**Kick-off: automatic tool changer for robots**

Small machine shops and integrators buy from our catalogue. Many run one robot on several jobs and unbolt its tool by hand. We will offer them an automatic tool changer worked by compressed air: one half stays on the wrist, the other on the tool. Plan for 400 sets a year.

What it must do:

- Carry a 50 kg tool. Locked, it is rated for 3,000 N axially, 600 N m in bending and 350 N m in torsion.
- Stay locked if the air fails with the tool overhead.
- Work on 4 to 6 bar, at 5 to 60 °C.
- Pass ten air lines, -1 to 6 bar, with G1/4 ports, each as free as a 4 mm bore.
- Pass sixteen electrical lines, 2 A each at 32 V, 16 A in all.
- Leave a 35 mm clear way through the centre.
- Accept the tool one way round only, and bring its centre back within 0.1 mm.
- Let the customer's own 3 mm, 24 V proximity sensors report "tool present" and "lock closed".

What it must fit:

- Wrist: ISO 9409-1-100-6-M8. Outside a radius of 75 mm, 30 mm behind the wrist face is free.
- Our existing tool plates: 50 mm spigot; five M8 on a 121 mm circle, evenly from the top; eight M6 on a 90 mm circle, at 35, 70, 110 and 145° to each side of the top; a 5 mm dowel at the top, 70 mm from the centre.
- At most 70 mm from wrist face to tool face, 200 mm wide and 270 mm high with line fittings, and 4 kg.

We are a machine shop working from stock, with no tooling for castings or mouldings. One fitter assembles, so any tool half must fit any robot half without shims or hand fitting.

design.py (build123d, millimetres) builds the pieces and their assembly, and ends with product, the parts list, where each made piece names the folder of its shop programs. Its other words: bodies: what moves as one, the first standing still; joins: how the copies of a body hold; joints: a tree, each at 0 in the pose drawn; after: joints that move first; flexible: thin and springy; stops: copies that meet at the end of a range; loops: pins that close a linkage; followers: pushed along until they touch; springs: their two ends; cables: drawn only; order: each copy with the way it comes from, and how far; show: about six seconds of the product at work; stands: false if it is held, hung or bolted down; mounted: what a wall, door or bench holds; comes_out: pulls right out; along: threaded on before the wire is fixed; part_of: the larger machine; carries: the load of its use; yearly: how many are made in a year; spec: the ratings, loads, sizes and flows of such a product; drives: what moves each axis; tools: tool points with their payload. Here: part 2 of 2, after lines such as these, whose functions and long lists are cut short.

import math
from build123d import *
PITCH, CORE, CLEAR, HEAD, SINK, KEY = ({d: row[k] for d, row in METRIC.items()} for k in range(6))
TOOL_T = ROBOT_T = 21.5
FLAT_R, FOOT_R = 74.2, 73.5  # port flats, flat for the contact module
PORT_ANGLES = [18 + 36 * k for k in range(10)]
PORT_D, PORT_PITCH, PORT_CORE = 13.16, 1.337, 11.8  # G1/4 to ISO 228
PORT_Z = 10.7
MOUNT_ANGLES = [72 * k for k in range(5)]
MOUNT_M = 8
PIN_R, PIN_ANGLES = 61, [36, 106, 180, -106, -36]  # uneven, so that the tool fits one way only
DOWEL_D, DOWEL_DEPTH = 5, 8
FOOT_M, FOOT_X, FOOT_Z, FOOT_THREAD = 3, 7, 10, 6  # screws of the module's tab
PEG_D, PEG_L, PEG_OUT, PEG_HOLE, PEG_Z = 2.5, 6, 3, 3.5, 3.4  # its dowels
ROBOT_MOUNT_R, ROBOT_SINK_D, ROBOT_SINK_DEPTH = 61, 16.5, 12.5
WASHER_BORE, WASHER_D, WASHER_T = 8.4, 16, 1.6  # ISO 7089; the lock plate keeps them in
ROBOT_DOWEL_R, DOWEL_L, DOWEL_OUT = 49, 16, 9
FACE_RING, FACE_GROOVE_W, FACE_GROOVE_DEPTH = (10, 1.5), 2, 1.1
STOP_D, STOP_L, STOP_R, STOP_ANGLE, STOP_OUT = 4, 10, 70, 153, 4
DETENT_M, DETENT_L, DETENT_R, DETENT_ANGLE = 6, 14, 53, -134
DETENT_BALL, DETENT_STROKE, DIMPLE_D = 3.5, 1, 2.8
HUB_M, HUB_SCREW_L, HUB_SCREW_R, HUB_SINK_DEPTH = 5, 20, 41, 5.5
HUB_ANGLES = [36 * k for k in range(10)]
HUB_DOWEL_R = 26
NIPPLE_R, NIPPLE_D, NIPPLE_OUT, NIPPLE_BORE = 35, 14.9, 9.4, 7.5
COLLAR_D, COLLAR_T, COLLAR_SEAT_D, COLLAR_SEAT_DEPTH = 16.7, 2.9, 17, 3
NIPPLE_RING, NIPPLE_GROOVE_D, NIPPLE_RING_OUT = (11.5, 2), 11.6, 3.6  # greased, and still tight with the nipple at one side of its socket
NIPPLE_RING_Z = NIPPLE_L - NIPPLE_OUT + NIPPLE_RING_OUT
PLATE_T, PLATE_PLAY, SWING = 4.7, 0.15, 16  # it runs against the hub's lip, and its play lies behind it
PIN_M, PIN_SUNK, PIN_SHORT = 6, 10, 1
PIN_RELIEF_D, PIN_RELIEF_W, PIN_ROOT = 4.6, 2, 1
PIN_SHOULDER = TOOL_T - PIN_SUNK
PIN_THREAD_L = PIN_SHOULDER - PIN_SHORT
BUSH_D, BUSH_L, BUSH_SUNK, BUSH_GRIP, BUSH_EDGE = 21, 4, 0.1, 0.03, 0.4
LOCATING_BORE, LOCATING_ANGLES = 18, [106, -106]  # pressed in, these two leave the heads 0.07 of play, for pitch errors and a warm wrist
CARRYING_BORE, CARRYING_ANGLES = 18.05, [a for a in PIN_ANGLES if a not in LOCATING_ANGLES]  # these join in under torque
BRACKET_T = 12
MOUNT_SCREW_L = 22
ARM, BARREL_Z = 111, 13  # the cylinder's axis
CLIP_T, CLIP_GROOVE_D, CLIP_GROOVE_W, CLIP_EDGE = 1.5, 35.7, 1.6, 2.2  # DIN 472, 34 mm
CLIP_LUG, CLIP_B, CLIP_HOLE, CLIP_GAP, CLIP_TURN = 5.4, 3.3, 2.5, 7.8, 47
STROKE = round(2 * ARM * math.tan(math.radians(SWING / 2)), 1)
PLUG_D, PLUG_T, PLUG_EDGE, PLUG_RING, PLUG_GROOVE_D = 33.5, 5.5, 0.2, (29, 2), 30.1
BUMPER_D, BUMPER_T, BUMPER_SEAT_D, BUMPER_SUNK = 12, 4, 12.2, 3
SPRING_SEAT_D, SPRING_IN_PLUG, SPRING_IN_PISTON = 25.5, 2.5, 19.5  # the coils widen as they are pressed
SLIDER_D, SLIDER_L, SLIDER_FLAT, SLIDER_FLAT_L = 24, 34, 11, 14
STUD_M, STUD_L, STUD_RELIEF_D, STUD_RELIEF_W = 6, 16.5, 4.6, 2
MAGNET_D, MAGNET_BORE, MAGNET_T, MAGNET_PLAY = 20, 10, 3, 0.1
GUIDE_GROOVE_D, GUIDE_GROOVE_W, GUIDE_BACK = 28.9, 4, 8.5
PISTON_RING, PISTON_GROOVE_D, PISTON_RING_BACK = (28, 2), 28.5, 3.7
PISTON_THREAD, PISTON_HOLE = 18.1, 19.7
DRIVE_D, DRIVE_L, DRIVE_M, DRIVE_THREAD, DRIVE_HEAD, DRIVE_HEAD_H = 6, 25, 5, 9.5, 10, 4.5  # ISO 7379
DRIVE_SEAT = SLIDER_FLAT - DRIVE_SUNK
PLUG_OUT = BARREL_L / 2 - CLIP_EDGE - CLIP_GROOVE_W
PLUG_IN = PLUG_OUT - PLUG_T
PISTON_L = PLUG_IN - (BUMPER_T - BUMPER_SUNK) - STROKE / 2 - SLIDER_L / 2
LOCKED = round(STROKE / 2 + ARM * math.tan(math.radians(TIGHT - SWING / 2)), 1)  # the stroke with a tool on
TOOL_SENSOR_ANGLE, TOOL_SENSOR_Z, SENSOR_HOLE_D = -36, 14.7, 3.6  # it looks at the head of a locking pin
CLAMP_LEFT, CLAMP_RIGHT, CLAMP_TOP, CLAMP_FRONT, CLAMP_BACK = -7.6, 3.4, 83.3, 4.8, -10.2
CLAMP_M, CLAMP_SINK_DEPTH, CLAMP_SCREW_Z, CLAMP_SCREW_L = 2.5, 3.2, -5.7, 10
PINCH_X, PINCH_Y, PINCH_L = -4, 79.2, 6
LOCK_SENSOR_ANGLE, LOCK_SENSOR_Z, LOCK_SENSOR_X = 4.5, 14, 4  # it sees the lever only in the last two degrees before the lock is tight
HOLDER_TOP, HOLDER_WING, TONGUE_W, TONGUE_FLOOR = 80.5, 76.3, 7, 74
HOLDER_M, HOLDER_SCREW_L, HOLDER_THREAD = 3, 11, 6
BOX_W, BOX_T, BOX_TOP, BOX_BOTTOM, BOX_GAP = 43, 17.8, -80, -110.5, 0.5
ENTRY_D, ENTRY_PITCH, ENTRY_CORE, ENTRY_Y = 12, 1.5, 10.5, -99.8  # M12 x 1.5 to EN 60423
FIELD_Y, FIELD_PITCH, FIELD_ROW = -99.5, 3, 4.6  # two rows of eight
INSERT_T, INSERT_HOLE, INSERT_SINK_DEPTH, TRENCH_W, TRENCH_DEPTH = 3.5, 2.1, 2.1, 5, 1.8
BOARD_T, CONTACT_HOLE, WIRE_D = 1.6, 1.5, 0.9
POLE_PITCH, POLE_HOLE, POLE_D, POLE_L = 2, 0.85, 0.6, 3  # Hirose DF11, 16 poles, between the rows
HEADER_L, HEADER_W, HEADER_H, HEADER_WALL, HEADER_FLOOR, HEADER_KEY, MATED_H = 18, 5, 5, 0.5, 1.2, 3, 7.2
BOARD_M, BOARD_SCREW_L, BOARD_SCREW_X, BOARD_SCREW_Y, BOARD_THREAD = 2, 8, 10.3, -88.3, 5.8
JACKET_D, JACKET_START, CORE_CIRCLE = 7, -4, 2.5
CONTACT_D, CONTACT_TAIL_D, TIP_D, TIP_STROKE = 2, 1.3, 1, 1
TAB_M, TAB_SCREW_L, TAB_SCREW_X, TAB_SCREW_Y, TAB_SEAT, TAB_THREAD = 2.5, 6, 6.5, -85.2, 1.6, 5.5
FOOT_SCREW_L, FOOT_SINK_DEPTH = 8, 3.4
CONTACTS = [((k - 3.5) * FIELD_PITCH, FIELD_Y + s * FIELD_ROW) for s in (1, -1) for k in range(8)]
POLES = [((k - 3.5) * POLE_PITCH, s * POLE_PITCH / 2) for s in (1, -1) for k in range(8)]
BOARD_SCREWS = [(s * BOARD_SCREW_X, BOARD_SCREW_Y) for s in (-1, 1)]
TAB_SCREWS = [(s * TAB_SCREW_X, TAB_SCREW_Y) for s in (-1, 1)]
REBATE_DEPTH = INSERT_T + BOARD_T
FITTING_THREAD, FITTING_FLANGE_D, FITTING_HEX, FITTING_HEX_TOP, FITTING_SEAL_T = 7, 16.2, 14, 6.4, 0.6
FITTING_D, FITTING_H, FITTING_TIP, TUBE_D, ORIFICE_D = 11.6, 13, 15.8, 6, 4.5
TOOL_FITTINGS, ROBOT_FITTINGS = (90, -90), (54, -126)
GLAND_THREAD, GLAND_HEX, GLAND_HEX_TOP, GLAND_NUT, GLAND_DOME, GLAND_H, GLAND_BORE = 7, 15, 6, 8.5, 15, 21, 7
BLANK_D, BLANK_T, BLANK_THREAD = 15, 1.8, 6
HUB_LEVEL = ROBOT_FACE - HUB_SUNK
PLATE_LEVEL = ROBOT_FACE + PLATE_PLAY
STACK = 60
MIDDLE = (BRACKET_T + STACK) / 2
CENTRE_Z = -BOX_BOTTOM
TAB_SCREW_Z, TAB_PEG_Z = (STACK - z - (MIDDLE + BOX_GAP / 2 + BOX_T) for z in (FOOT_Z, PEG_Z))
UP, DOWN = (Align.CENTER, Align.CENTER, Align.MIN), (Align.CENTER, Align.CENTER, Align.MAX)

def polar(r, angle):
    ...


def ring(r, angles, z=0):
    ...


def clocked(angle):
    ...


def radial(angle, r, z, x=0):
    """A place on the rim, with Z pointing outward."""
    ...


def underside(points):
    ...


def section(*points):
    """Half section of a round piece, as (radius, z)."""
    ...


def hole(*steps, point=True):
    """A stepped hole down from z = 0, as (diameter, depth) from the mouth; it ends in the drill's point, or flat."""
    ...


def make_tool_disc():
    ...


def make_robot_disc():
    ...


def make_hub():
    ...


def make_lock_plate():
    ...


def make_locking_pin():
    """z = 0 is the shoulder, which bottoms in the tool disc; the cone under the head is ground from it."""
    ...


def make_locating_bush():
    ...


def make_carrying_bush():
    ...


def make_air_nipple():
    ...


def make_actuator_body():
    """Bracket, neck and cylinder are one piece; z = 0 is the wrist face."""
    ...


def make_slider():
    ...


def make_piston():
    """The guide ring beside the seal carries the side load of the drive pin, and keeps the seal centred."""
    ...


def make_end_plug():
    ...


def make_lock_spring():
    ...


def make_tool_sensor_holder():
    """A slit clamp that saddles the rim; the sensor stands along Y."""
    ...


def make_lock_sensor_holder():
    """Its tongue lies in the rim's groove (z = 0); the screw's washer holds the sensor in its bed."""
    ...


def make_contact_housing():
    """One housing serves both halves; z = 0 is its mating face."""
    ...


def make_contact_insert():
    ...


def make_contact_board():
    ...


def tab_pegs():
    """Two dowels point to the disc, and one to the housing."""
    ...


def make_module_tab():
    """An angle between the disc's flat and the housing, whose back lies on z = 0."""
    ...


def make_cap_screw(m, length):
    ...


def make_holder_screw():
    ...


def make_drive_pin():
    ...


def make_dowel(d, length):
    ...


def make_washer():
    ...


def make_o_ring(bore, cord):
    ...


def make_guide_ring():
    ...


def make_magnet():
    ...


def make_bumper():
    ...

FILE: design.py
def make_circlip():
    outer = CLIP_GROOVE_D / 2
    reach, across = outer - CLIP_LUG + CLIP_HOLE, CLIP_GAP / 2 + CLIP_HOLE
    turn = math.asin(across / reach)
    with BuildPart() as clip:
        with BuildSketch() as flat:
            Circle(outer + CLIP_B)
            with Locations((0, -0.2 * CLIP_B)):
                Circle(outer - 0.8 * CLIP_B, mode=Mode.SUBTRACT)
            with Locations(Rot(0, 0, math.degrees(turn)) * Pos(-CLIP_GAP / 4, -outer)):
                Rectangle(2 * CLIP_HOLE + CLIP_GAP / 2, 2 * CLIP_LUG)
            mirror(about=Plane.YZ)
            Circle(outer, mode=Mode.INTERSECT)
            Rectangle(CLIP_GAP, 2 * outer, align=(Align.CENTER, Align.MAX), mode=Mode.SUBTRACT)
            fillet(flat.vertices(), 0.2 * CLIP_B)
            with Locations(*[(s * across, -reach * math.cos(turn)) for s in (-1, 1)]):
                Circle(CLIP_HOLE / 2, mode=Mode.SUBTRACT)
        extrude(amount=CLIP_T)
    return clip.part


def make_plunger_body():
    r = DETENT_BALL / 2
    lip = 0.12 * r
    mouth = math.sqrt(r * r - max(0, r - DETENT_STROKE - lip) ** 2) + 0.02
    with BuildPart() as plunger:
        Cylinder(DETENT_M / 2, DETENT_L, align=DOWN)
        chamfer(plunger.edges().filter_by(GeomType.CIRCLE), 0.08 * DETENT_M)
        add(hole((2 * mouth, lip), (DETENT_BALL + 0.1, lip + 0.6 * DETENT_L), point=False), mode=Mode.SUBTRACT)
        with Locations((0, 0, -DETENT_L)):
            Box(2 * DETENT_M, 1, 1.2, align=UP, mode=Mode.SUBTRACT)
    return plunger.part


def make_plunger_ball():
    with BuildPart() as ball:
        with Locations((0, 0, DETENT_STROKE - DETENT_BALL / 2)):
            Sphere(DETENT_BALL / 2)
    return ball.part


def hexagon(across, z, height):
    """A hexagon with blunt corners, turned off at both ends."""
    r, corner = across / 2, 0.56 * across
    with BuildPart() as nut:
        revolve(section((0, z), (r, z), (corner, z + 0.7), (corner, z + height - 0.7), (r - 0.1, z + height), (0, z + height)), Axis.Z)
        with BuildSketch(Plane.XY.offset(z)):
            RegularPolygon(r + 0.02, 6, major_radius=False)
        extrude(amount=height, mode=Mode.INTERSECT)
    return nut.part


def make_fitting_body():
    with BuildPart() as body:
        revolve(section((0, -FITTING_THREAD), (PORT_D / 2 - 0.8, -FITTING_THREAD), (PORT_D / 2, 0.8 - FITTING_THREAD), (PORT_D / 2, FITTING_SEAL_T), (FITTING_FLANGE_D / 2, FITTING_SEAL_T),
                        (FITTING_FLANGE_D / 2, 1.6), (FITTING_D / 2 + 0.8, 1.6), (FITTING_D / 2 + 0.8, FITTING_HEX_TOP), (FITTING_D / 2, FITTING_HEX_TOP + 0.8),
                        (FITTING_D / 2, FITTING_H - 0.4), (FITTING_D / 2 - 0.4, FITTING_H), (0, FITTING_H)), Axis.Z)
        add(hexagon(FITTING_HEX, 1.6, FITTING_HEX_TOP - 1.6))
        with Locations((0, 0, FITTING_H)):
            add(hole((TUBE_D + 2, 3), (TUBE_D + 3.2, 6), (TUBE_D + 0.2, 14), (ORIFICE_D, FITTING_H + FITTING_THREAD)), mode=Mode.SUBTRACT)
    return body.part


def make_fitting_collar():
    bore, sleeve, low, rim = TUBE_D / 2 + 0.1, TUBE_D / 2 + 1, FITTING_H - 4.5, FITTING_H + 1.2
    with BuildPart() as collar:
        revolve(section((bore, low), (sleeve + 0.5, low), (sleeve + 0.5, low + 1.5), (sleeve, low + 1.5), (sleeve, rim), (FITTING_D / 2, rim), (FITTING_D / 2, FITTING_TIP - 0.5), (FITTING_D / 2 - 0.5, FITTING_TIP), (bore, FITTING_TIP)), Axis.Z)
        with BuildSketch(Plane.XY.offset(rim)):  # slits between the collet's jaws
            with PolarLocations(sleeve, 6):
                Rectangle(3, 0.8)
        extrude(amount=low - rim, mode=Mode.SUBTRACT)
    return collar.part


def make_fitting_seal():
    with BuildPart() as seal:
        Cylinder(FITTING_FLANGE_D / 2, FITTING_SEAL_T, align=UP)
        Hole(PORT_D / 2)
    return seal.part


def make_gland_body():
    r = ENTRY_D / 2
    with BuildPart() as body:
        revolve(section((0, -GLAND_THREAD), (r - 0.7, -GLAND_THREAD), (r, 0.7 - GLAND_THREAD), (r, GLAND_DOME), (0, GLAND_DOME)), Axis.Z)
        add(hexagon(GLAND_HEX, 0, GLAND_HEX_TOP))
        Hole(GLAND_BORE / 2 + 0.4)
    return body.part


def make_gland_nut():
    with BuildPart() as nut:
        add(hexagon(GLAND_HEX, GLAND_NUT, GLAND_DOME - GLAND_NUT))
        with Locations((0, 0, GLAND_DOME)):
            Cylinder(GLAND_HEX / 2 - 0.2, GLAND_H - GLAND_DOME, align=UP)
        fillet(nut.edges().sort_by(Axis.Z)[-1], 3.5)
        with Locations((0, 0, GLAND_DOME + 2)):  # the ribs of its corners run on up the dome, each to a notch
            with PolarLocations(GLAND_HEX / 2 - 0.3, 6):
                Box(1, 1.4, 3, align=DOWN)
                with Locations((0, 0, 0.6)):
                    Box(2.4, 1.4, 3, align=UP, mode=Mode.SUBTRACT)
        Hole(GLAND_BORE / 2)
        Cylinder(ENTRY_D / 2, GLAND_DOME, align=UP, mode=Mode.SUBTRACT)
    return nut.part


def make_blanking_plug():
    r = ENTRY_D / 2
    with BuildPart() as plug:
        revolve(section((0, -BLANK_THREAD), (r - 0.7, -BLANK_THREAD), (r, 0.7 - BLANK_THREAD), (r, 0), (BLANK_D / 2, 0), (BLANK_D / 2, BLANK_T), (0, BLANK_T)), Axis.Z)
        fillet(plug.edges().sort_by(Axis.Z)[-1], 0.8)
        with Locations((0, 0, BLANK_T)):
            Box(10, 1.6, 2.5, align=DOWN, mode=Mode.SUBTRACT)
            Box(1, 3, 1.5, align=DOWN, mode=Mode.SUBTRACT)
    return plug.part


def make_contact_barrel():
    """z = 0 lies on the board."""
    with BuildPart() as barrel:
        revolve(section((0, -3), (CONTACT_TAIL_D / 2, -3), (CONTACT_TAIL_D / 2, 0), (CONTACT_D / 2, 0), (CONTACT_D / 2, INSERT_T - 0.1),
                        (TIP_D / 2 + 0.02, INSERT_T - 0.1), (TIP_D / 2 + 0.02, 0.3), (0, 0.3)), Axis.Z)
    return barrel.part


def make_contact_tip():
    with BuildPart() as tip:
        with Locations((0, 0, INSERT_T + BOX_GAP)):
            Cylinder(TIP_D / 2, 3, align=DOWN)
        fillet(tip.edges().sort_by(Axis.Z)[-1], 0.4)
    return tip.part


def make_contact_target():
    with BuildPart() as target:
        Cylinder(CONTACT_D / 2, INSERT_T, align=UP)
        Cylinder(CONTACT_TAIL_D / 2, BOARD_T + 1, align=DOWN)
    return target.part


def make_cable_socket():
    """z = 0 lies on the back of the board; a gap in one wall takes the plug's key."""
    with BuildPart() as socket:
        Box(HEADER_L, HEADER_W, HEADER_H, align=UP)
        with BuildSketch(Plane.XY.offset(HEADER_FLOOR)):
            Rectangle(HEADER_L - 2 * HEADER_WALL, HEADER_W - 2 * HEADER_WALL)
            Rectangle(HEADER_KEY, HEADER_W, align=(Align.CENTER, Align.MIN))
        extrude(amount=HEADER_H, mode=Mode.SUBTRACT)
        with Locations(*POLES):
            Cylinder(POLE_D / 2, POLE_L, align=DOWN)
    return socket.part


def make_cable_plug():
    with BuildPart() as plug:
        with BuildSketch(Plane.XY.offset(HEADER_FLOOR)):
            Rectangle(HEADER_L - 2 * HEADER_WALL - 0.1, HEADER_W - 2 * HEADER_WALL - 0.1)
            Rectangle(HEADER_KEY - 0.1, HEADER_W / 2, align=(Align.CENTER, Align.MIN))
        extrude(amount=MATED_H - HEADER_FLOOR)
        with Locations(*[(*p, MATED_H) for p in POLES]):
            Hole(0.6, 1)
    return plug.part


FLIP = Rot(0, 180, 0)
WRIST = Location((0, STACK, CENTRE_Z), (90, 0, 0))
ROBOT = WRIST * Pos(0, 0, BRACKET_T)
HUB = WRIST * Pos(0, 0, HUB_LEVEL)
TOOL = WRIST * Pos(0, 0, STACK) * FLIP
BARREL = WRIST * Pos(0, ARM, BARREL_Z) * Rot(0, 90, 0) * Rot(0, 0, 90)  # Z along the bore, Y toward the lever
SLIDER = BARREL * Pos(0, 0, -STROKE / 2)
ENDS = [BARREL * FLIP, BARREL]
PISTONS = [SLIDER * side * Pos(0, 0, SLIDER_L / 2) for side in (FLIP, Pos())]
NIPPLES = [HUB * Pos(p) for p in ring(NIPPLE_R, PORT_ANGLES, COLLAR_SEAT_DEPTH - COLLAR_T)]
DETENT = ROBOT * Pos(*polar(DETENT_R, DETENT_ANGLE), ROBOT_T)
BALL_IN = DETENT_STROKE - DETENT_BALL / 2 - (PLATE_PLAY + DIMPLE_D / 2 - DETENT_BALL / math.sqrt(2))  # it presses in its dimple
CLAMP = ROBOT * clocked(TOOL_SENSOR_ANGLE) * Pos(0, 0, TOOL_SENSOR_Z)
HOLDER = ROBOT * radial(LOCK_SENSOR_ANGLE, TONGUE_FLOOR, LOCK_SENSOR_Z)
BOXES = [WRIST * Pos(0, 0, MIDDLE) * side * Pos(0, 0, BOX_GAP / 2) for side in (FLIP, Pos())]  # robot side, tool side
SOCKETS = [box * Pos(0, FIELD_Y, REBATE_DEPTH) * Rot(0, 0, turn) for box, turn in zip(BOXES, (0, 180))]  # so that like poles meet
FITTINGS = [ROBOT * radial(a, FLAT_R, PORT_Z) for a in ROBOT_FITTINGS] + [TOOL * radial(a, FLAT_R, PORT_Z) * Rot(0, 0, 20) for a in TOOL_FITTINGS]


def entry(box, side):
    """A cable entry of a housing, on the right (1) or left (-1) of the product."""
    way = side * round((box * Pos(1, 0, 0)).position.X - box.position.X)
    return box * Pos(way * BOX_W / 2, ENTRY_Y, BOX_T / 2) * Rot(0, way * 90, 0)


def at(place, *point):
    return [round(v, 3) for v in (place * Pos(*point)).position]


if __name__ == "__main__":
    screw = {size: make_cap_screw(*size) for size in ((MOUNT_M, MOUNT_SCREW_L), (HUB_M, HUB_SCREW_L), (FOOT_M, FOOT_SCREW_L), (TAB_M, TAB_SCREW_L),
                                                      (CLAMP_M, CLAMP_SCREW_L), (BOARD_M, BOARD_SCREW_L))}
    pin, nipple, piston, plug, clip, magnet, bumper = make_locking_pin(), make_air_nipple(), make_piston(), make_end_plug(), make_circlip(), make_magnet(), make_bumper()
    housing, insert, board, tab, small_dowel = make_contact_housing(), make_contact_insert(), make_contact_board(), make_module_tab(), make_dowel(STOP_D, STOP_L)
    face_ring, nipple_ring, piston_ring, plug_ring = (make_o_ring(*size) for size in (FACE_RING, NIPPLE_RING, PISTON_RING, PLUG_RING))
    fitting, collar, gland, gland_nut, blank = make_fitting_body(), make_fitting_collar(), make_gland_body(), make_gland_nut(), make_blanking_plug()
    washer, fitting_seal, barrel, tip, target = make_washer(), make_fitting_seal(), make_contact_barrel(), make_contact_tip(), make_contact_target()
    locating_bush, carrying_bush, peg, socket, cable_plug = make_locating_bush(), make_carrying_bush(), make_dowel(PEG_D, PEG_L), make_cable_socket(), make_cable_plug()
    guide_ring = make_guide_ring()
    assembly = Compound(children=[
        WRIST * make_actuator_body(),  # Actuator body-1
        SLIDER * make_slider(),  # Slider-1
        SLIDER * radial(0, DRIVE_SEAT, 0) * make_drive_pin(),  # Drive pin-1
        *[place * piston for place in PISTONS],  # Piston
        *[place * magnet for place in PISTONS],  # Magnet
        *[place * Pos(0, 0, PISTON_L - PISTON_RING_BACK) * piston_ring for place in PISTONS],  # Piston seal
        *[place * Pos(0, 0, PISTON_L - GUIDE_BACK) * guide_ring for place in PISTONS],  # Guide ring
        PISTONS[0] * Pos(0, 0, PISTON_L - SPRING_IN_PISTON) * make_lock_spring(),  # Lock spring-1
        *[end * Pos(0, 0, PLUG_IN) * plug for end in ENDS],  # End plug
        *[end * Pos(0, 0, PLUG_IN + PLUG_T / 2) * plug_ring for end in ENDS],  # Plug seal
        *[end * Pos(0, 0, PLUG_IN + BUMPER_SUNK) * bumper for end in ENDS],  # Bumper
        *[end * Pos(0, 0, PLUG_OUT) * Rot(0, 0, 180 + s * (90 - CLIP_TURN)) * clip for end, s in zip(ENDS, (1, -1))],  # Circlip
        ROBOT * Pos(0, ROBOT_DOWEL_R, DOWEL_OUT - DOWEL_L) * make_dowel(DOWEL_D, DOWEL_L),  # Bracket dowel-1
        *[ROBOT * Pos(p) * washer for p in ring(ROBOT_MOUNT_R, MOUNT_ANGLES, ROBOT_T - ROBOT_SINK_DEPTH)],  # Mounting washer
        *[ROBOT * Pos(p) * screw[MOUNT_M, MOUNT_SCREW_L] for p in ring(ROBOT_MOUNT_R, MOUNT_ANGLES, ROBOT_T - ROBOT_SINK_DEPTH + WASHER_T)],  # Mounting screw
        ROBOT * make_robot_disc(),  # Robot disc-1
        *[ROBOT * Pos(p) * locating_bush for p in ring(PIN_R, LOCATING_ANGLES, ROBOT_T - BUSH_SUNK - BUSH_L)],  # Locating bush
        *[ROBOT * Pos(p) * carrying_bush for p in ring(PIN_R, CARRYING_ANGLES, ROBOT_T - BUSH_SUNK - BUSH_L)],  # Carrying bush
        ROBOT * Pos(*polar(STOP_R, STOP_ANGLE), ROBOT_T + STOP_OUT - STOP_L) * small_dowel,  # Stop pin-1
        DETENT * make_plunger_body(),  # Ball plunger body-1
        DETENT * Pos(0, 0, -BALL_IN) * make_plunger_ball(),  # Ball plunger ball-1
        WRIST * Pos(0, 0, PLATE_LEVEL) * clocked(-SWING / 2) * make_lock_plate(),  # Lock plate-1
        HUB * make_hub(),  # Hub-1
        HUB * Pos(0, HUB_DOWEL_R, STOP_OUT - STOP_L) * small_dowel,  # Hub dowel-1
        *[ROBOT * place * screw[HUB_M, HUB_SCREW_L] for place in underside(ring(HUB_SCREW_R, HUB_ANGLES, HUB_SINK_DEPTH))],  # Hub screw
        *[place * nipple for place in NIPPLES],  # Air nipple
        *[place * Pos(0, 0, NIPPLE_RING_Z) * nipple_ring for place in NIPPLES],  # Nipple seal
        *[HUB * Pos(p) * face_ring for p in ring(NIPPLE_R, PORT_ANGLES, -FACE_GROOVE_DEPTH / 2)],  # Face seal
        CLAMP * make_tool_sensor_holder(),  # Tool sensor holder-1
        CLAMP * radial(0, CLAMP_TOP - CLAMP_SINK_DEPTH, CLAMP_SCREW_Z) * screw[CLAMP_M, CLAMP_SCREW_L],  # Clamp screw-1
        CLAMP * Pos(PINCH_X, PINCH_Y, CLAMP_FRONT - CLAMP_SINK_DEPTH) * screw[CLAMP_M, PINCH_L],  # Pinch screw-1
        HOLDER * make_lock_sensor_holder(),  # Lock sensor holder-1
        HOLDER * Pos(0, 0, HOLDER_TOP - TONGUE_FLOOR) * make_holder_screw(),  # Holder screw-1
        TOOL * make_tool_disc(),  # Tool disc-1
        *[TOOL * Pos(p) * pin for p in ring(PIN_R, PIN_ANGLES, PIN_SHOULDER)],  # Locking pin
        *[place * fitting for place in FITTINGS],  # Fitting body
        *[place * collar for place in FITTINGS],  # Fitting collar
        *[place * fitting_seal for place in FITTINGS],  # Fitting seal
        *[box * Pos(0, 0, BOX_T) * tab for box in BOXES],  # Module tab
        *[box * Pos(0, 0, BOX_T) * place * Pos(0, 0, PEG_OUT - PEG_L) * peg for box in BOXES for place in tab_pegs()],  # Tab dowel
        *[box * radial(180, -BOX_TOP - FOOT_SINK_DEPTH, BOX_T + TAB_SCREW_Z, s * FOOT_X) * screw[FOOT_M, FOOT_SCREW_L] for box in BOXES for s in (-1, 1)],  # Tab screw
        *[box * housing for box in BOXES],  # Contact housing
        *[box * Pos(*p, BOX_T + TAB_SEAT) * screw[TAB_M, TAB_SCREW_L] for box in BOXES for p in TAB_SCREWS],  # Housing screw
        *[box * insert for box in BOXES],  # Contact insert
        BOXES[0] * Pos(0, 0, REBATE_DEPTH) * FLIP * board,  # Pin board-1
        BOXES[1] * Pos(0, 0, REBATE_DEPTH) * FLIP * board,  # Target board-1
        *[place * socket for place in SOCKETS],  # Cable socket
        *[place * cable_plug for place in SOCKETS],  # Cable plug
        *[box * Pos(*p, INSERT_SINK_DEPTH) * FLIP * screw[BOARD_M, BOARD_SCREW_L] for box in BOXES for p in BOARD_SCREWS],  # Board screw
        *[BOXES[0] * Pos(*p, INSERT_T) * FLIP * barrel for p in CONTACTS],  # Contact barrel
        *[BOXES[0] * Pos(*p, INSERT_T) * FLIP * tip for p in CONTACTS],  # Contact tip
        *[BOXES[1] * Pos(-x, y, INSERT_T) * FLIP * target for x, y in CONTACTS],  # Contact target
        *[entry(box, 1) * Rot(0, 0, 20) * gland for box in BOXES],  # Gland body
        *[entry(box, 1) * gland_nut for box in BOXES],  # Gland nut
        *[entry(box, -1) * Rot(0, 0, turn) * blank for box, turn in zip(BOXES, (-55, -75))],  # Blanking plug
    ])


def copies(name, first, last=None):
    """Names of the copies first to last, or 1 to first."""
    return [f"{name}-{k}" for k in (range(first, last + 1) if last else range(1, first + 1))]


def thread(male, d, pitch, start, end):
    return {"male": male, "d": d, "pitch": pitch, "from": start, "to": end}


def made(folder, material, finish, **more):
    return {"folder": folder, "material": material, "finish": finish, **more}


def bought(name, material, finish, grams, *threads):
    return {"bought": name, "material": material, "finish": finish, "grams": grams, **({"threads": list(threads)} if threads else {})}


def cap_screw(m, length):
    return {"bought": f"ISO4762 M{m}x{length}", "finish": "zinc steel"}


def o_ring(size):
    return {"bought": "ORING {}x{}".format(*size), "material": "rubber NBR"}


def put(names, way, travel):
    return {"put": names if isinstance(names, list) else [names], "from": way, "travel": travel}


def outward(angle):
    x, z = polar(1, angle)
    return [x, 0, z]


ALUMINIUM, STRONG_ALUMINIUM = "aluminium 6061-T6", "aluminium 7075-T6"
BLACK, CLEAR_ANODISED = "#38393c anodised aluminium", "#d6d7d6 anodised aluminium"
FITTING = "push-in pneumatic fitting G1/4, 6 mm tube, straight, with sealing ring, 16 bar"
GLAND = "black polyamide cable gland M12 x 1.5 with long dome nut, clamps 3.5 to 7 mm"
PLUNGER = "ball plunger M6 x 14, slot, steel, 7 to 14 N"
SPRING_PIN = "spring contact pin, gold-plated, 2 A 32 V, stroke 1.4 mm, 0.6 N"
CONNECTOR = "wire-to-board connector Hirose DF11, 2 x 8 poles, 2 mm pitch, keyed, friction lock, 2 A: header and crimp housing"
FRONT, BACK, LEFT, RIGHT, BELOW, ABOVE = [0, -1, 0], [0, 1, 0], [-1, 0, 0], [1, 0, 0], [0, 0, -1], [0, 0, 1]
DOCK = 40  # the robot draws back this far


def wiring(body, box):
    """Each of the 16 cores is crimped and latched in the plug"""
    gland = entry(box, 1)
    inward, mouth = [round(v) for v in (box * Pos(0, 0, 1)).position - box.position], at(gland, 0, 0, JACKET_START)
    poles = sorted((at(box, x, FIELD_Y + y, REBATE_DEPTH + MATED_H) for x, y in POLES), key=lambda p: (p[2], p[0]))
    cores = []
    for k, start in enumerate(poles):
        x, z = polar(CORE_CIRCLE, 11.25 + 22.5 * (k % 8))
        end = [mouth[0], mouth[1] + inward[1] * z, mouth[2] + (x if k >= 8 else -x)]
        bow = [start[0] + 3 * WIRE_D, start[1] + inward[1] * 3 * WIRE_D, end[2]]
        cores.append({"d": WIRE_D, "finish": "white plastic", "through": [[body, start, inward], [body, bow, RIGHT], [body, end, RIGHT]]})
    return [*cores, {"d": JACKET_D, "finish": "black rubber", "through": [[body, mouth, RIGHT], [body, at(gland, 0, 0, GLAND_H - 0.5), RIGHT]]}]

def module_steps(n, board, contacts, face, back):
    """One half of the contact module, onto its disc."""
    pair = lambda name: copies(name, 2 * n - 1, 2 * n)
    return [
        {"group": f"tab {n}", "steps": [{"put": [f"Module tab-{n}"]}, put(copies("Tab dowel", 3 * n - 2, 3 * n - 1), ABOVE, 10), put(f"Tab dowel-{3 * n}", face, 15)]},
        put(f"@tab {n}", BELOW, 15), put(pair("Tab screw"), BELOW, 25),
        {"group": f"board {n}", "steps": [{"put": [board]}, *[put(unit, face, 10) for unit in contacts], put([f"Cable socket-{n}", f"Cable plug-{n}"], back, 10)]},
        {"group": f"module {n}", "steps": [
            {"put": [f"Contact housing-{n}"]}, put([f"Gland body-{n}", f"Gland nut-{n}"], RIGHT, 15), put(f"Blanking plug-{n}", LEFT, 15),
            put(f"@board {n}", face, 20), put(f"Contact insert-{n}", face, 15), put(pair("Board screw"), face, 15)]},
        put(f"@module {n}", BELOW, 25), put(pair("Housing screw"), back, 15)]


product = {
    "name": "Robot tool changer 150 with pneumatic actuator and contact module",
    "yearly": 400,
    "pieces": {
        "Actuator body": made("actuator_body", ALUMINIUM, BLACK),
        "Slider": made("slider", "stainless steel 303", "stainless steel", threads=[
            thread(True, STUD_M, PITCH[STUD_M], [0, 0, s * (SLIDER_L / 2 + STUD_RELIEF_W)], [0, 0, s * (SLIDER_L / 2 + STUD_L)]) for s in (-1, 1)]),
        "Piston": made("piston", ALUMINIUM, "aluminium", threads=[thread(False, STUD_M, PITCH[STUD_M], [0, 0, MAGNET_T + MAGNET_PLAY], [0, 0, PISTON_THREAD])]),
        "End plug": made("end_plug", ALUMINIUM, BLACK),
        "Lock spring": made("lock_spring", "spring steel", "blackened steel"),
        "Robot disc": made("robot_disc", ALUMINIUM, BLACK),
        "Locating bush": made("locating_bush", "stainless steel 420", "stainless steel"),
        "Carrying bush": made("carrying_bush", "stainless steel 420", "stainless steel"),
        "Lock plate": made("lock_plate", "stainless steel 420", "stainless steel"),
        "Hub": made("hub", STRONG_ALUMINIUM, BLACK),
        "Air nipple": made("air_nipple", ALUMINIUM, CLEAR_ANODISED),
        "Tool disc": made("tool_disc", ALUMINIUM, BLACK, threads=[
            thread(False, PIN_M, PITCH[PIN_M], [x, y, 0], [x, y, TOOL_T - PIN_SUNK]) for x, y, _ in ring(PIN_R, PIN_ANGLES)]),
        "Locking pin": made("locking_pin", "stainless steel 420", "stainless steel", threads=[thread(True, PIN_M, PITCH[PIN_M], [0, 0, -PIN_RELIEF_W], [0, 0, -PIN_THREAD_L])]),
        "Tool sensor holder": made("tool_sensor_holder", ALUMINIUM, CLEAR_ANODISED),
        "Lock sensor holder": made("lock_sensor_holder", ALUMINIUM, CLEAR_ANODISED),
        "Module tab": made("module_tab", ALUMINIUM, CLEAR_ANODISED),
        "Contact housing": made("contact_housing", ALUMINIUM, CLEAR_ANODISED),
        "Contact insert": made("contact_insert", "acetal (POM)", "black plastic"),
        "Pin board": made("pin_board", "FR4", "green"),
        "Target board": made("target_board", "FR4", "green"),
        "Drive pin": bought("shoulder screw 6 x 25, M5, ISO 7379, 12.9", "alloy steel 12.9", "blackened steel", 9.3, thread(True, DRIVE_M, PITCH[DRIVE_M], [0, 0, -2.4], [0, 0, -DRIVE_THREAD])),
        "Magnet": bought("ring magnet 20 x 10 x 3, magnetised along, neodymium, to 80 C", "neodymium magnet", "nickel", 5.3),
        "Bumper": bought("bumper disc 12 x 4, polyurethane 90 Shore A, self-adhesive", "rubber", "black rubber", 0.55),
        "Circlip": {**bought("bore circlip DIN 472 34 x 1.5, groove 35.7 x 1.6", "spring steel", "blackened steel", 3.2), "flexible": True},
        "Guide ring": {**bought("split piston guide ring for bore 32, groove 28.9 x 4, 1.5 thick, acetal", "acetal (POM)", "white plastic", 0.8), "flexible": True},
        "Piston seal": o_ring(PISTON_RING),
        "Plug seal": o_ring(PLUG_RING),
        "Nipple seal": o_ring(NIPPLE_RING),
        "Face seal": o_ring(FACE_RING),
        "Bracket dowel": {"bought": f"ISO2338 {DOWEL_D}x{DOWEL_L}"},
        "Hub dowel": {"bought": f"ISO2338 {STOP_D}x{STOP_L}"},
        "Stop pin": {"bought": f"ISO2338 {STOP_D}x{STOP_L}"},
        "Tab dowel": {"bought": f"ISO2338 {PEG_D}x{PEG_L}"},
        "Mounting washer": {"bought": f"ISO7089 M{MOUNT_M}", "finish": "zinc steel"},
        "Mounting screw": cap_screw(MOUNT_M, MOUNT_SCREW_L),
        "Hub screw": cap_screw(HUB_M, HUB_SCREW_L),
        "Clamp screw": cap_screw(CLAMP_M, CLAMP_SCREW_L),
        "Pinch screw": cap_screw(CLAMP_M, PINCH_L),
        "Tab screw": cap_screw(FOOT_M, FOOT_SCREW_L),
        "Housing screw": cap_screw(TAB_M, TAB_SCREW_L),
        "Board screw": cap_screw(BOARD_M, BOARD_SCREW_L),
        "Holder screw": bought("hexagon head screw M3 x 14 with captive washers, DIN 6900", "stainless steel 304", "stainless steel", 2,
                               thread(True, HOLDER_M, PITCH[HOLDER_M], [0, 0, 0], [0, 0, -HOLDER_SCREW_L])),
        "Ball plunger body": bought(PLUNGER, "mild steel", "blackened steel", 2.36, thread(True, DETENT_M, PITCH[DETENT_M], [0, 0, -DETENT_L], [0, 0, 0])),
        "Ball plunger ball": bought(PLUNGER, "hardened steel", "hardened steel", 0.175),
        "Fitting body": bought(FITTING, "brass", "nickel", 15, thread(True, PORT_D, PORT_PITCH, [0, 0, 0], [0, 0, -FITTING_THREAD])),
        "Fitting collar": bought(FITTING, "brass", "nickel", 1.7),
        "Fitting seal": bought(FITTING, "pa6", "black plastic", 0.05),
        "Gland body": bought(GLAND, "pa6", "black plastic", 2.4, thread(True, ENTRY_D, ENTRY_PITCH, [0, 0, 0], [0, 0, -GLAND_THREAD]),
                             thread(True, ENTRY_D, ENTRY_PITCH, [0, 0, GLAND_HEX_TOP], [0, 0, GLAND_DOME])),
        "Gland nut": bought(GLAND, "pa6", "black plastic", 1.5, thread(False, ENTRY_D, ENTRY_PITCH, [0, 0, GLAND_NUT], [0, 0, GLAND_DOME])),
        "Blanking plug": bought("blanking plug M12 x 1.5, slotted, nylon, IP54", "pa6", "black plastic", 1, thread(True, ENTRY_D, ENTRY_PITCH, [0, 0, 0], [0, 0, -BLANK_THREAD])),
        "Contact barrel": bought(SPRING_PIN, "brass", "gold", 0.1),
        "Contact tip": bought(SPRING_PIN, "brass", "gold", 0.02),
        "Contact target": bought("target pin for spring contacts, gold-plated, 2 A 32 V", "brass", "gold", 0.12),
        "Cable socket": bought(CONNECTOR, "pa6", "black plastic", 0.6),
        "Cable plug": bought(CONNECTOR, "pa6", "black plastic", 0.6),
    },
    "bodies": {
        "robot half": [],
        "piston": ["Slider-1", "Drive pin-1", *copies("Piston", 2), *copies("Magnet", 2), *copies("Piston seal", 2), *copies("Guide ring", 2)],
        "lock plate": ["Lock plate-1"],
        "detent ball": ["Ball plunger ball-1"],
        **{f"contact {k}": [tip] for k, tip in enumerate(copies("Contact tip", 16), 1)},
        "tool half": ["Tool disc-1", *copies("Locking pin", 5),
                      *copies("Fitting body", 3, 4), *copies("Fitting collar", 3, 4), *copies("Fitting seal", 3, 4),
                      "Module tab-2", *copies("Tab dowel", 4, 6), *copies("Tab screw", 3, 4),
                      "Contact housing-2", *copies("Housing screw", 3, 4), "Contact insert-2", "Target board-1", *copies("Board screw", 3, 4),
                      *copies("Contact target", 16), "Cable socket-2", "Cable plug-2", "Gland body-2", "Gland nut-2", "Blanking plug-2"],
    },
    # Screws, locking pins, pistons, drive pin and plunger go in with medium threadlocker, which is not listed as a join
    "joins": [
        ["Bracket dowel-1", "Robot disc-1", "press"], ["Hub dowel-1", "Robot disc-1", "press"], ["Stop pin-1", "Robot disc-1", "press"],
        *[[name, "Robot disc-1", "press"] for name in copies("Locating bush", 2) + copies("Carrying bush", 3)],
        *[[name, f"Module tab-{1 + k // 3}", "press"] for k, name in enumerate(copies("Tab dowel", 6))],
        *[[f"Bumper-{k}", f"End plug-{k}", "glue"] for k in (1, 2)],
        *[[pin, "Pin board-1", "solder"] for pin in [*copies("Contact barrel", 16), "Cable socket-1"]],
        *[[pin, "Target board-1", "solder"] for pin in [*copies("Contact target", 16), "Cable socket-2"]],
    ],
    "joints": [
        # Piston and plate reach their stops only without a tool; with one they end at LOCKED and TIGHT, wedged under the pins' heads
        {"name": "piston", "type": "slide", "on": "robot half", "moves": "piston", "at": at(SLIDER, 0, 0, 0), "axis": RIGHT, "range": [0, STROKE], "after": {"dock": DOCK}},
        {"name": "lock", "type": "hinge", "on": "robot half", "moves": "lock plate", "at": at(WRIST, 0, 0, PLATE_LEVEL + PLATE_T / 2), "axis": BACK, "range": [0, SWING], "after": {"dock": DOCK}},
        {"name": "dock", "type": "slide", "on": "robot half", "moves": "tool half", "at": at(WRIST, 0, 0, MIDDLE), "axis": FRONT, "range": [0, DOCK], "comes_out": True},
        {"name": "detent", "type": "slide", "on": "robot half", "moves": "detent ball", "at": at(DETENT, 0, 0, 0), "axis": BACK, "range": [-BALL_IN, DETENT_STROKE - BALL_IN]},
        *[{"name": f"contact {k}", "type": "slide", "on": "robot half", "moves": f"contact {k}", "at": at(BOXES[0], *p, 0), "axis": FRONT, "range": [-0.4, TIP_STROKE]}
          for k, p in enumerate(CONTACTS, 1)],
    ],
    "loops": [{"between": ["lock plate", "piston"], "type": "slot", "at": at(WRIST, -STROKE / 2, ARM, PLATE_LEVEL + PLATE_T / 2), "axis": BACK, "along": outward(-SWING / 2)}],
    "followers": [{"joint": "detent", "between": ["Ball plunger ball-1", "Lock plate-1"], "toward": -1},
                  *[{"joint": f"contact {k}", "between": [f"Contact tip-{k}", f"Contact target-{k}"], "toward": 1} for k in range(1, 17)]],
    "stops": [
        {"joint": "piston", "at": 0, "between": ["Piston-1", "Bumper-1"]},
        {"joint": "piston", "at": STROKE, "between": ["Piston-2", "Bumper-2"]},
        {"joint": "dock", "at": 0, "between": ["Tool disc-1", "Hub-1"]},
    ],
    "springs": [{"copy": "Lock spring-1", "from": ["piston", at(PISTONS[0], 0, 0, PISTON_L - SPRING_IN_PISTON)], "to": ["robot half", at(ENDS[0], 0, 0, PLUG_IN + SPRING_IN_PLUG)]}],
    "drives": [{"joint": "piston", "by": ["Actuator body-1", "Piston-1"], "rated": 320, "peak": 480, "speed": 100}],  # 32 mm bore at 4 and 6 bar, before friction
    "tools": [{"on": "Tool disc-1", "at": at(TOOL, 0, 0, 0), "payload_kg": 50}],
    # Supply: air at 4 to 6 bar from the robot's bistable 5/2 valve to the two M5 ports; the left one locks, the right one holds it open, as drawn.
    # The 16 lines of the contact module (32 V, 2 A each, 16 A in all on one cable) come from the robot's controller, which fuses them, and which
    # feeds the two 24 V sensors that the user puts in the holders. Each line: core, plug, pin board, spring pin, target, target board,
    # plug, core, with the same pole number on both sides. The ten air passages have no valves: they are vented, and the lines switched off, before parting.
    "cables": [*wiring("robot half", BOXES[0]), *wiring("tool half", BOXES[1])],
    "order": [
        {"put": ["Actuator body-1"]},
        *[{"group": f"piston {k}", "steps": [{"put": [f"Piston-{k}"]}, put(f"Guide ring-{k}", inward, 20), put(f"Magnet-{k}", inward, 10), put(f"Piston seal-{k}", out, 10)]}
          for k, out, inward in ((1, LEFT, RIGHT), (2, RIGHT, LEFT))],
        {"group": "slider", "steps": [{"put": ["Slider-1"]}, put("@piston 1", LEFT, 20)]},
        put("@slider", LEFT, 100), put("@piston 2", RIGHT, 70), put("Lock spring-1", LEFT, 35),
        *[step for k, out, inward in ((1, LEFT, RIGHT), (2, RIGHT, LEFT)) for step in (
            {"group": f"plug {k}", "steps": [{"put": [f"End plug-{k}"]}, put(f"Plug seal-{k}", inward, 10), put(f"Bumper-{k}", inward, 10)]},
            put(f"@plug {k}", out, 15), put(f"Circlip-{k}", out, 10))],
        {"group": "robot half", "steps": [
            {"put": ["Robot disc-1"]}, put("Bracket dowel-1", BACK, 20), put(["Stop pin-1", "Hub dowel-1"], FRONT, 20),
            put(copies("Locating bush", 2) + copies("Carrying bush", 3), FRONT, 15), put(copies("Mounting washer", 5), FRONT, 20),
            put(copies("Mounting screw", 5), FRONT, 35),
            put(copies("Face seal", 10), FRONT, 15), put("Lock plate-1", FRONT, 15),
            {"group": "hub", "steps": [{"put": ["Hub-1"]}, put(copies("Air nipple", 10), BACK, 30), put(copies("Nipple seal", 10), FRONT, 15)]},
            put("@hub", FRONT, 20), put(copies("Hub screw", 10), BACK, 35), put(["Ball plunger body-1", "Ball plunger ball-1"], BACK, 30),
            put("Tool sensor holder-1", outward(TOOL_SENSOR_ANGLE), 15), put("Clamp screw-1", outward(TOOL_SENSOR_ANGLE), 20), put("Pinch screw-1", FRONT, 20),
            put("Lock sensor holder-1", outward(LOCK_SENSOR_ANGLE), 15), put("Holder screw-1", outward(LOCK_SENSOR_ANGLE), 20),
            *module_steps(1, "Pin board-1", [[f"Contact barrel-{k}", f"Contact tip-{k}"] for k in range(1, 17)], FRONT, BACK),
            *[put([f"Fitting {part}-{k}" for part in ("body", "collar", "seal")], outward(a), 15) for k, a in enumerate(ROBOT_FITTINGS, 1)]]},
        put("@robot half", FRONT, 40), put("Drive pin-1", FRONT, 40),
        {"group": "tool half", "steps": [
            {"put": ["Tool disc-1"]}, put(copies("Locking pin", 5), BACK, 30),
            *module_steps(2, "Target board-1", [copies("Contact target", 16)], BACK, FRONT),
            *[put([f"Fitting {part}-{k}" for part in ("body", "collar", "seal")], outward(-a), 15) for k, a in enumerate(TOOL_FITTINGS, 3)]]},
        put("@tool half", FRONT, DOCK),
    ],
    "show": [
        {"move": {"dock": DOCK}, "seconds": 1.2}, {"move": {"piston": STROKE}, "seconds": 0.6}, {"move": {"piston": 0}, "seconds": 0.6},
        {"move": {"dock": 0}, "seconds": 1.4}, {"move": {"piston": LOCKED}, "seconds": 1}, {"move": {"piston": LOCKED}, "seconds": 0.6}, {"move": {"piston": 0}, "seconds": 0.8},
    ],
    "stands": False, "mounted": ["Actuator body-1"], "part_of": "industrial robot",
    "carries": [{"on": ["Tool disc-1"], "newtons": 490}],
    "spec": {
        "grams": 3100,
        "volts": 32,
        "mates": [["Actuator body-1", "PCD 100"]],
        "work": [{"drive": "piston", "by": "fluid", "out": "lock", "travel": SWING, "newtons": 25000, "rated": 320}],
        "loads": [{"on": "Tool disc-1", "newtons": 3000, "way": FRONT, "at": at(TOOL, 0, 0, 0)}, {"in": "Actuator body-1", "bar": 6}],
        "flows": [{"of": "air", "bar": 6, "bore": 4, "in": at(ROBOT * radial(a, FLAT_R, PORT_Z), 0, 0, -1), "out": at(TOOL * radial(-a, FLAT_R, PORT_Z), 0, 0, -1)}
                  for a in PORT_ANGLES],
    },
}
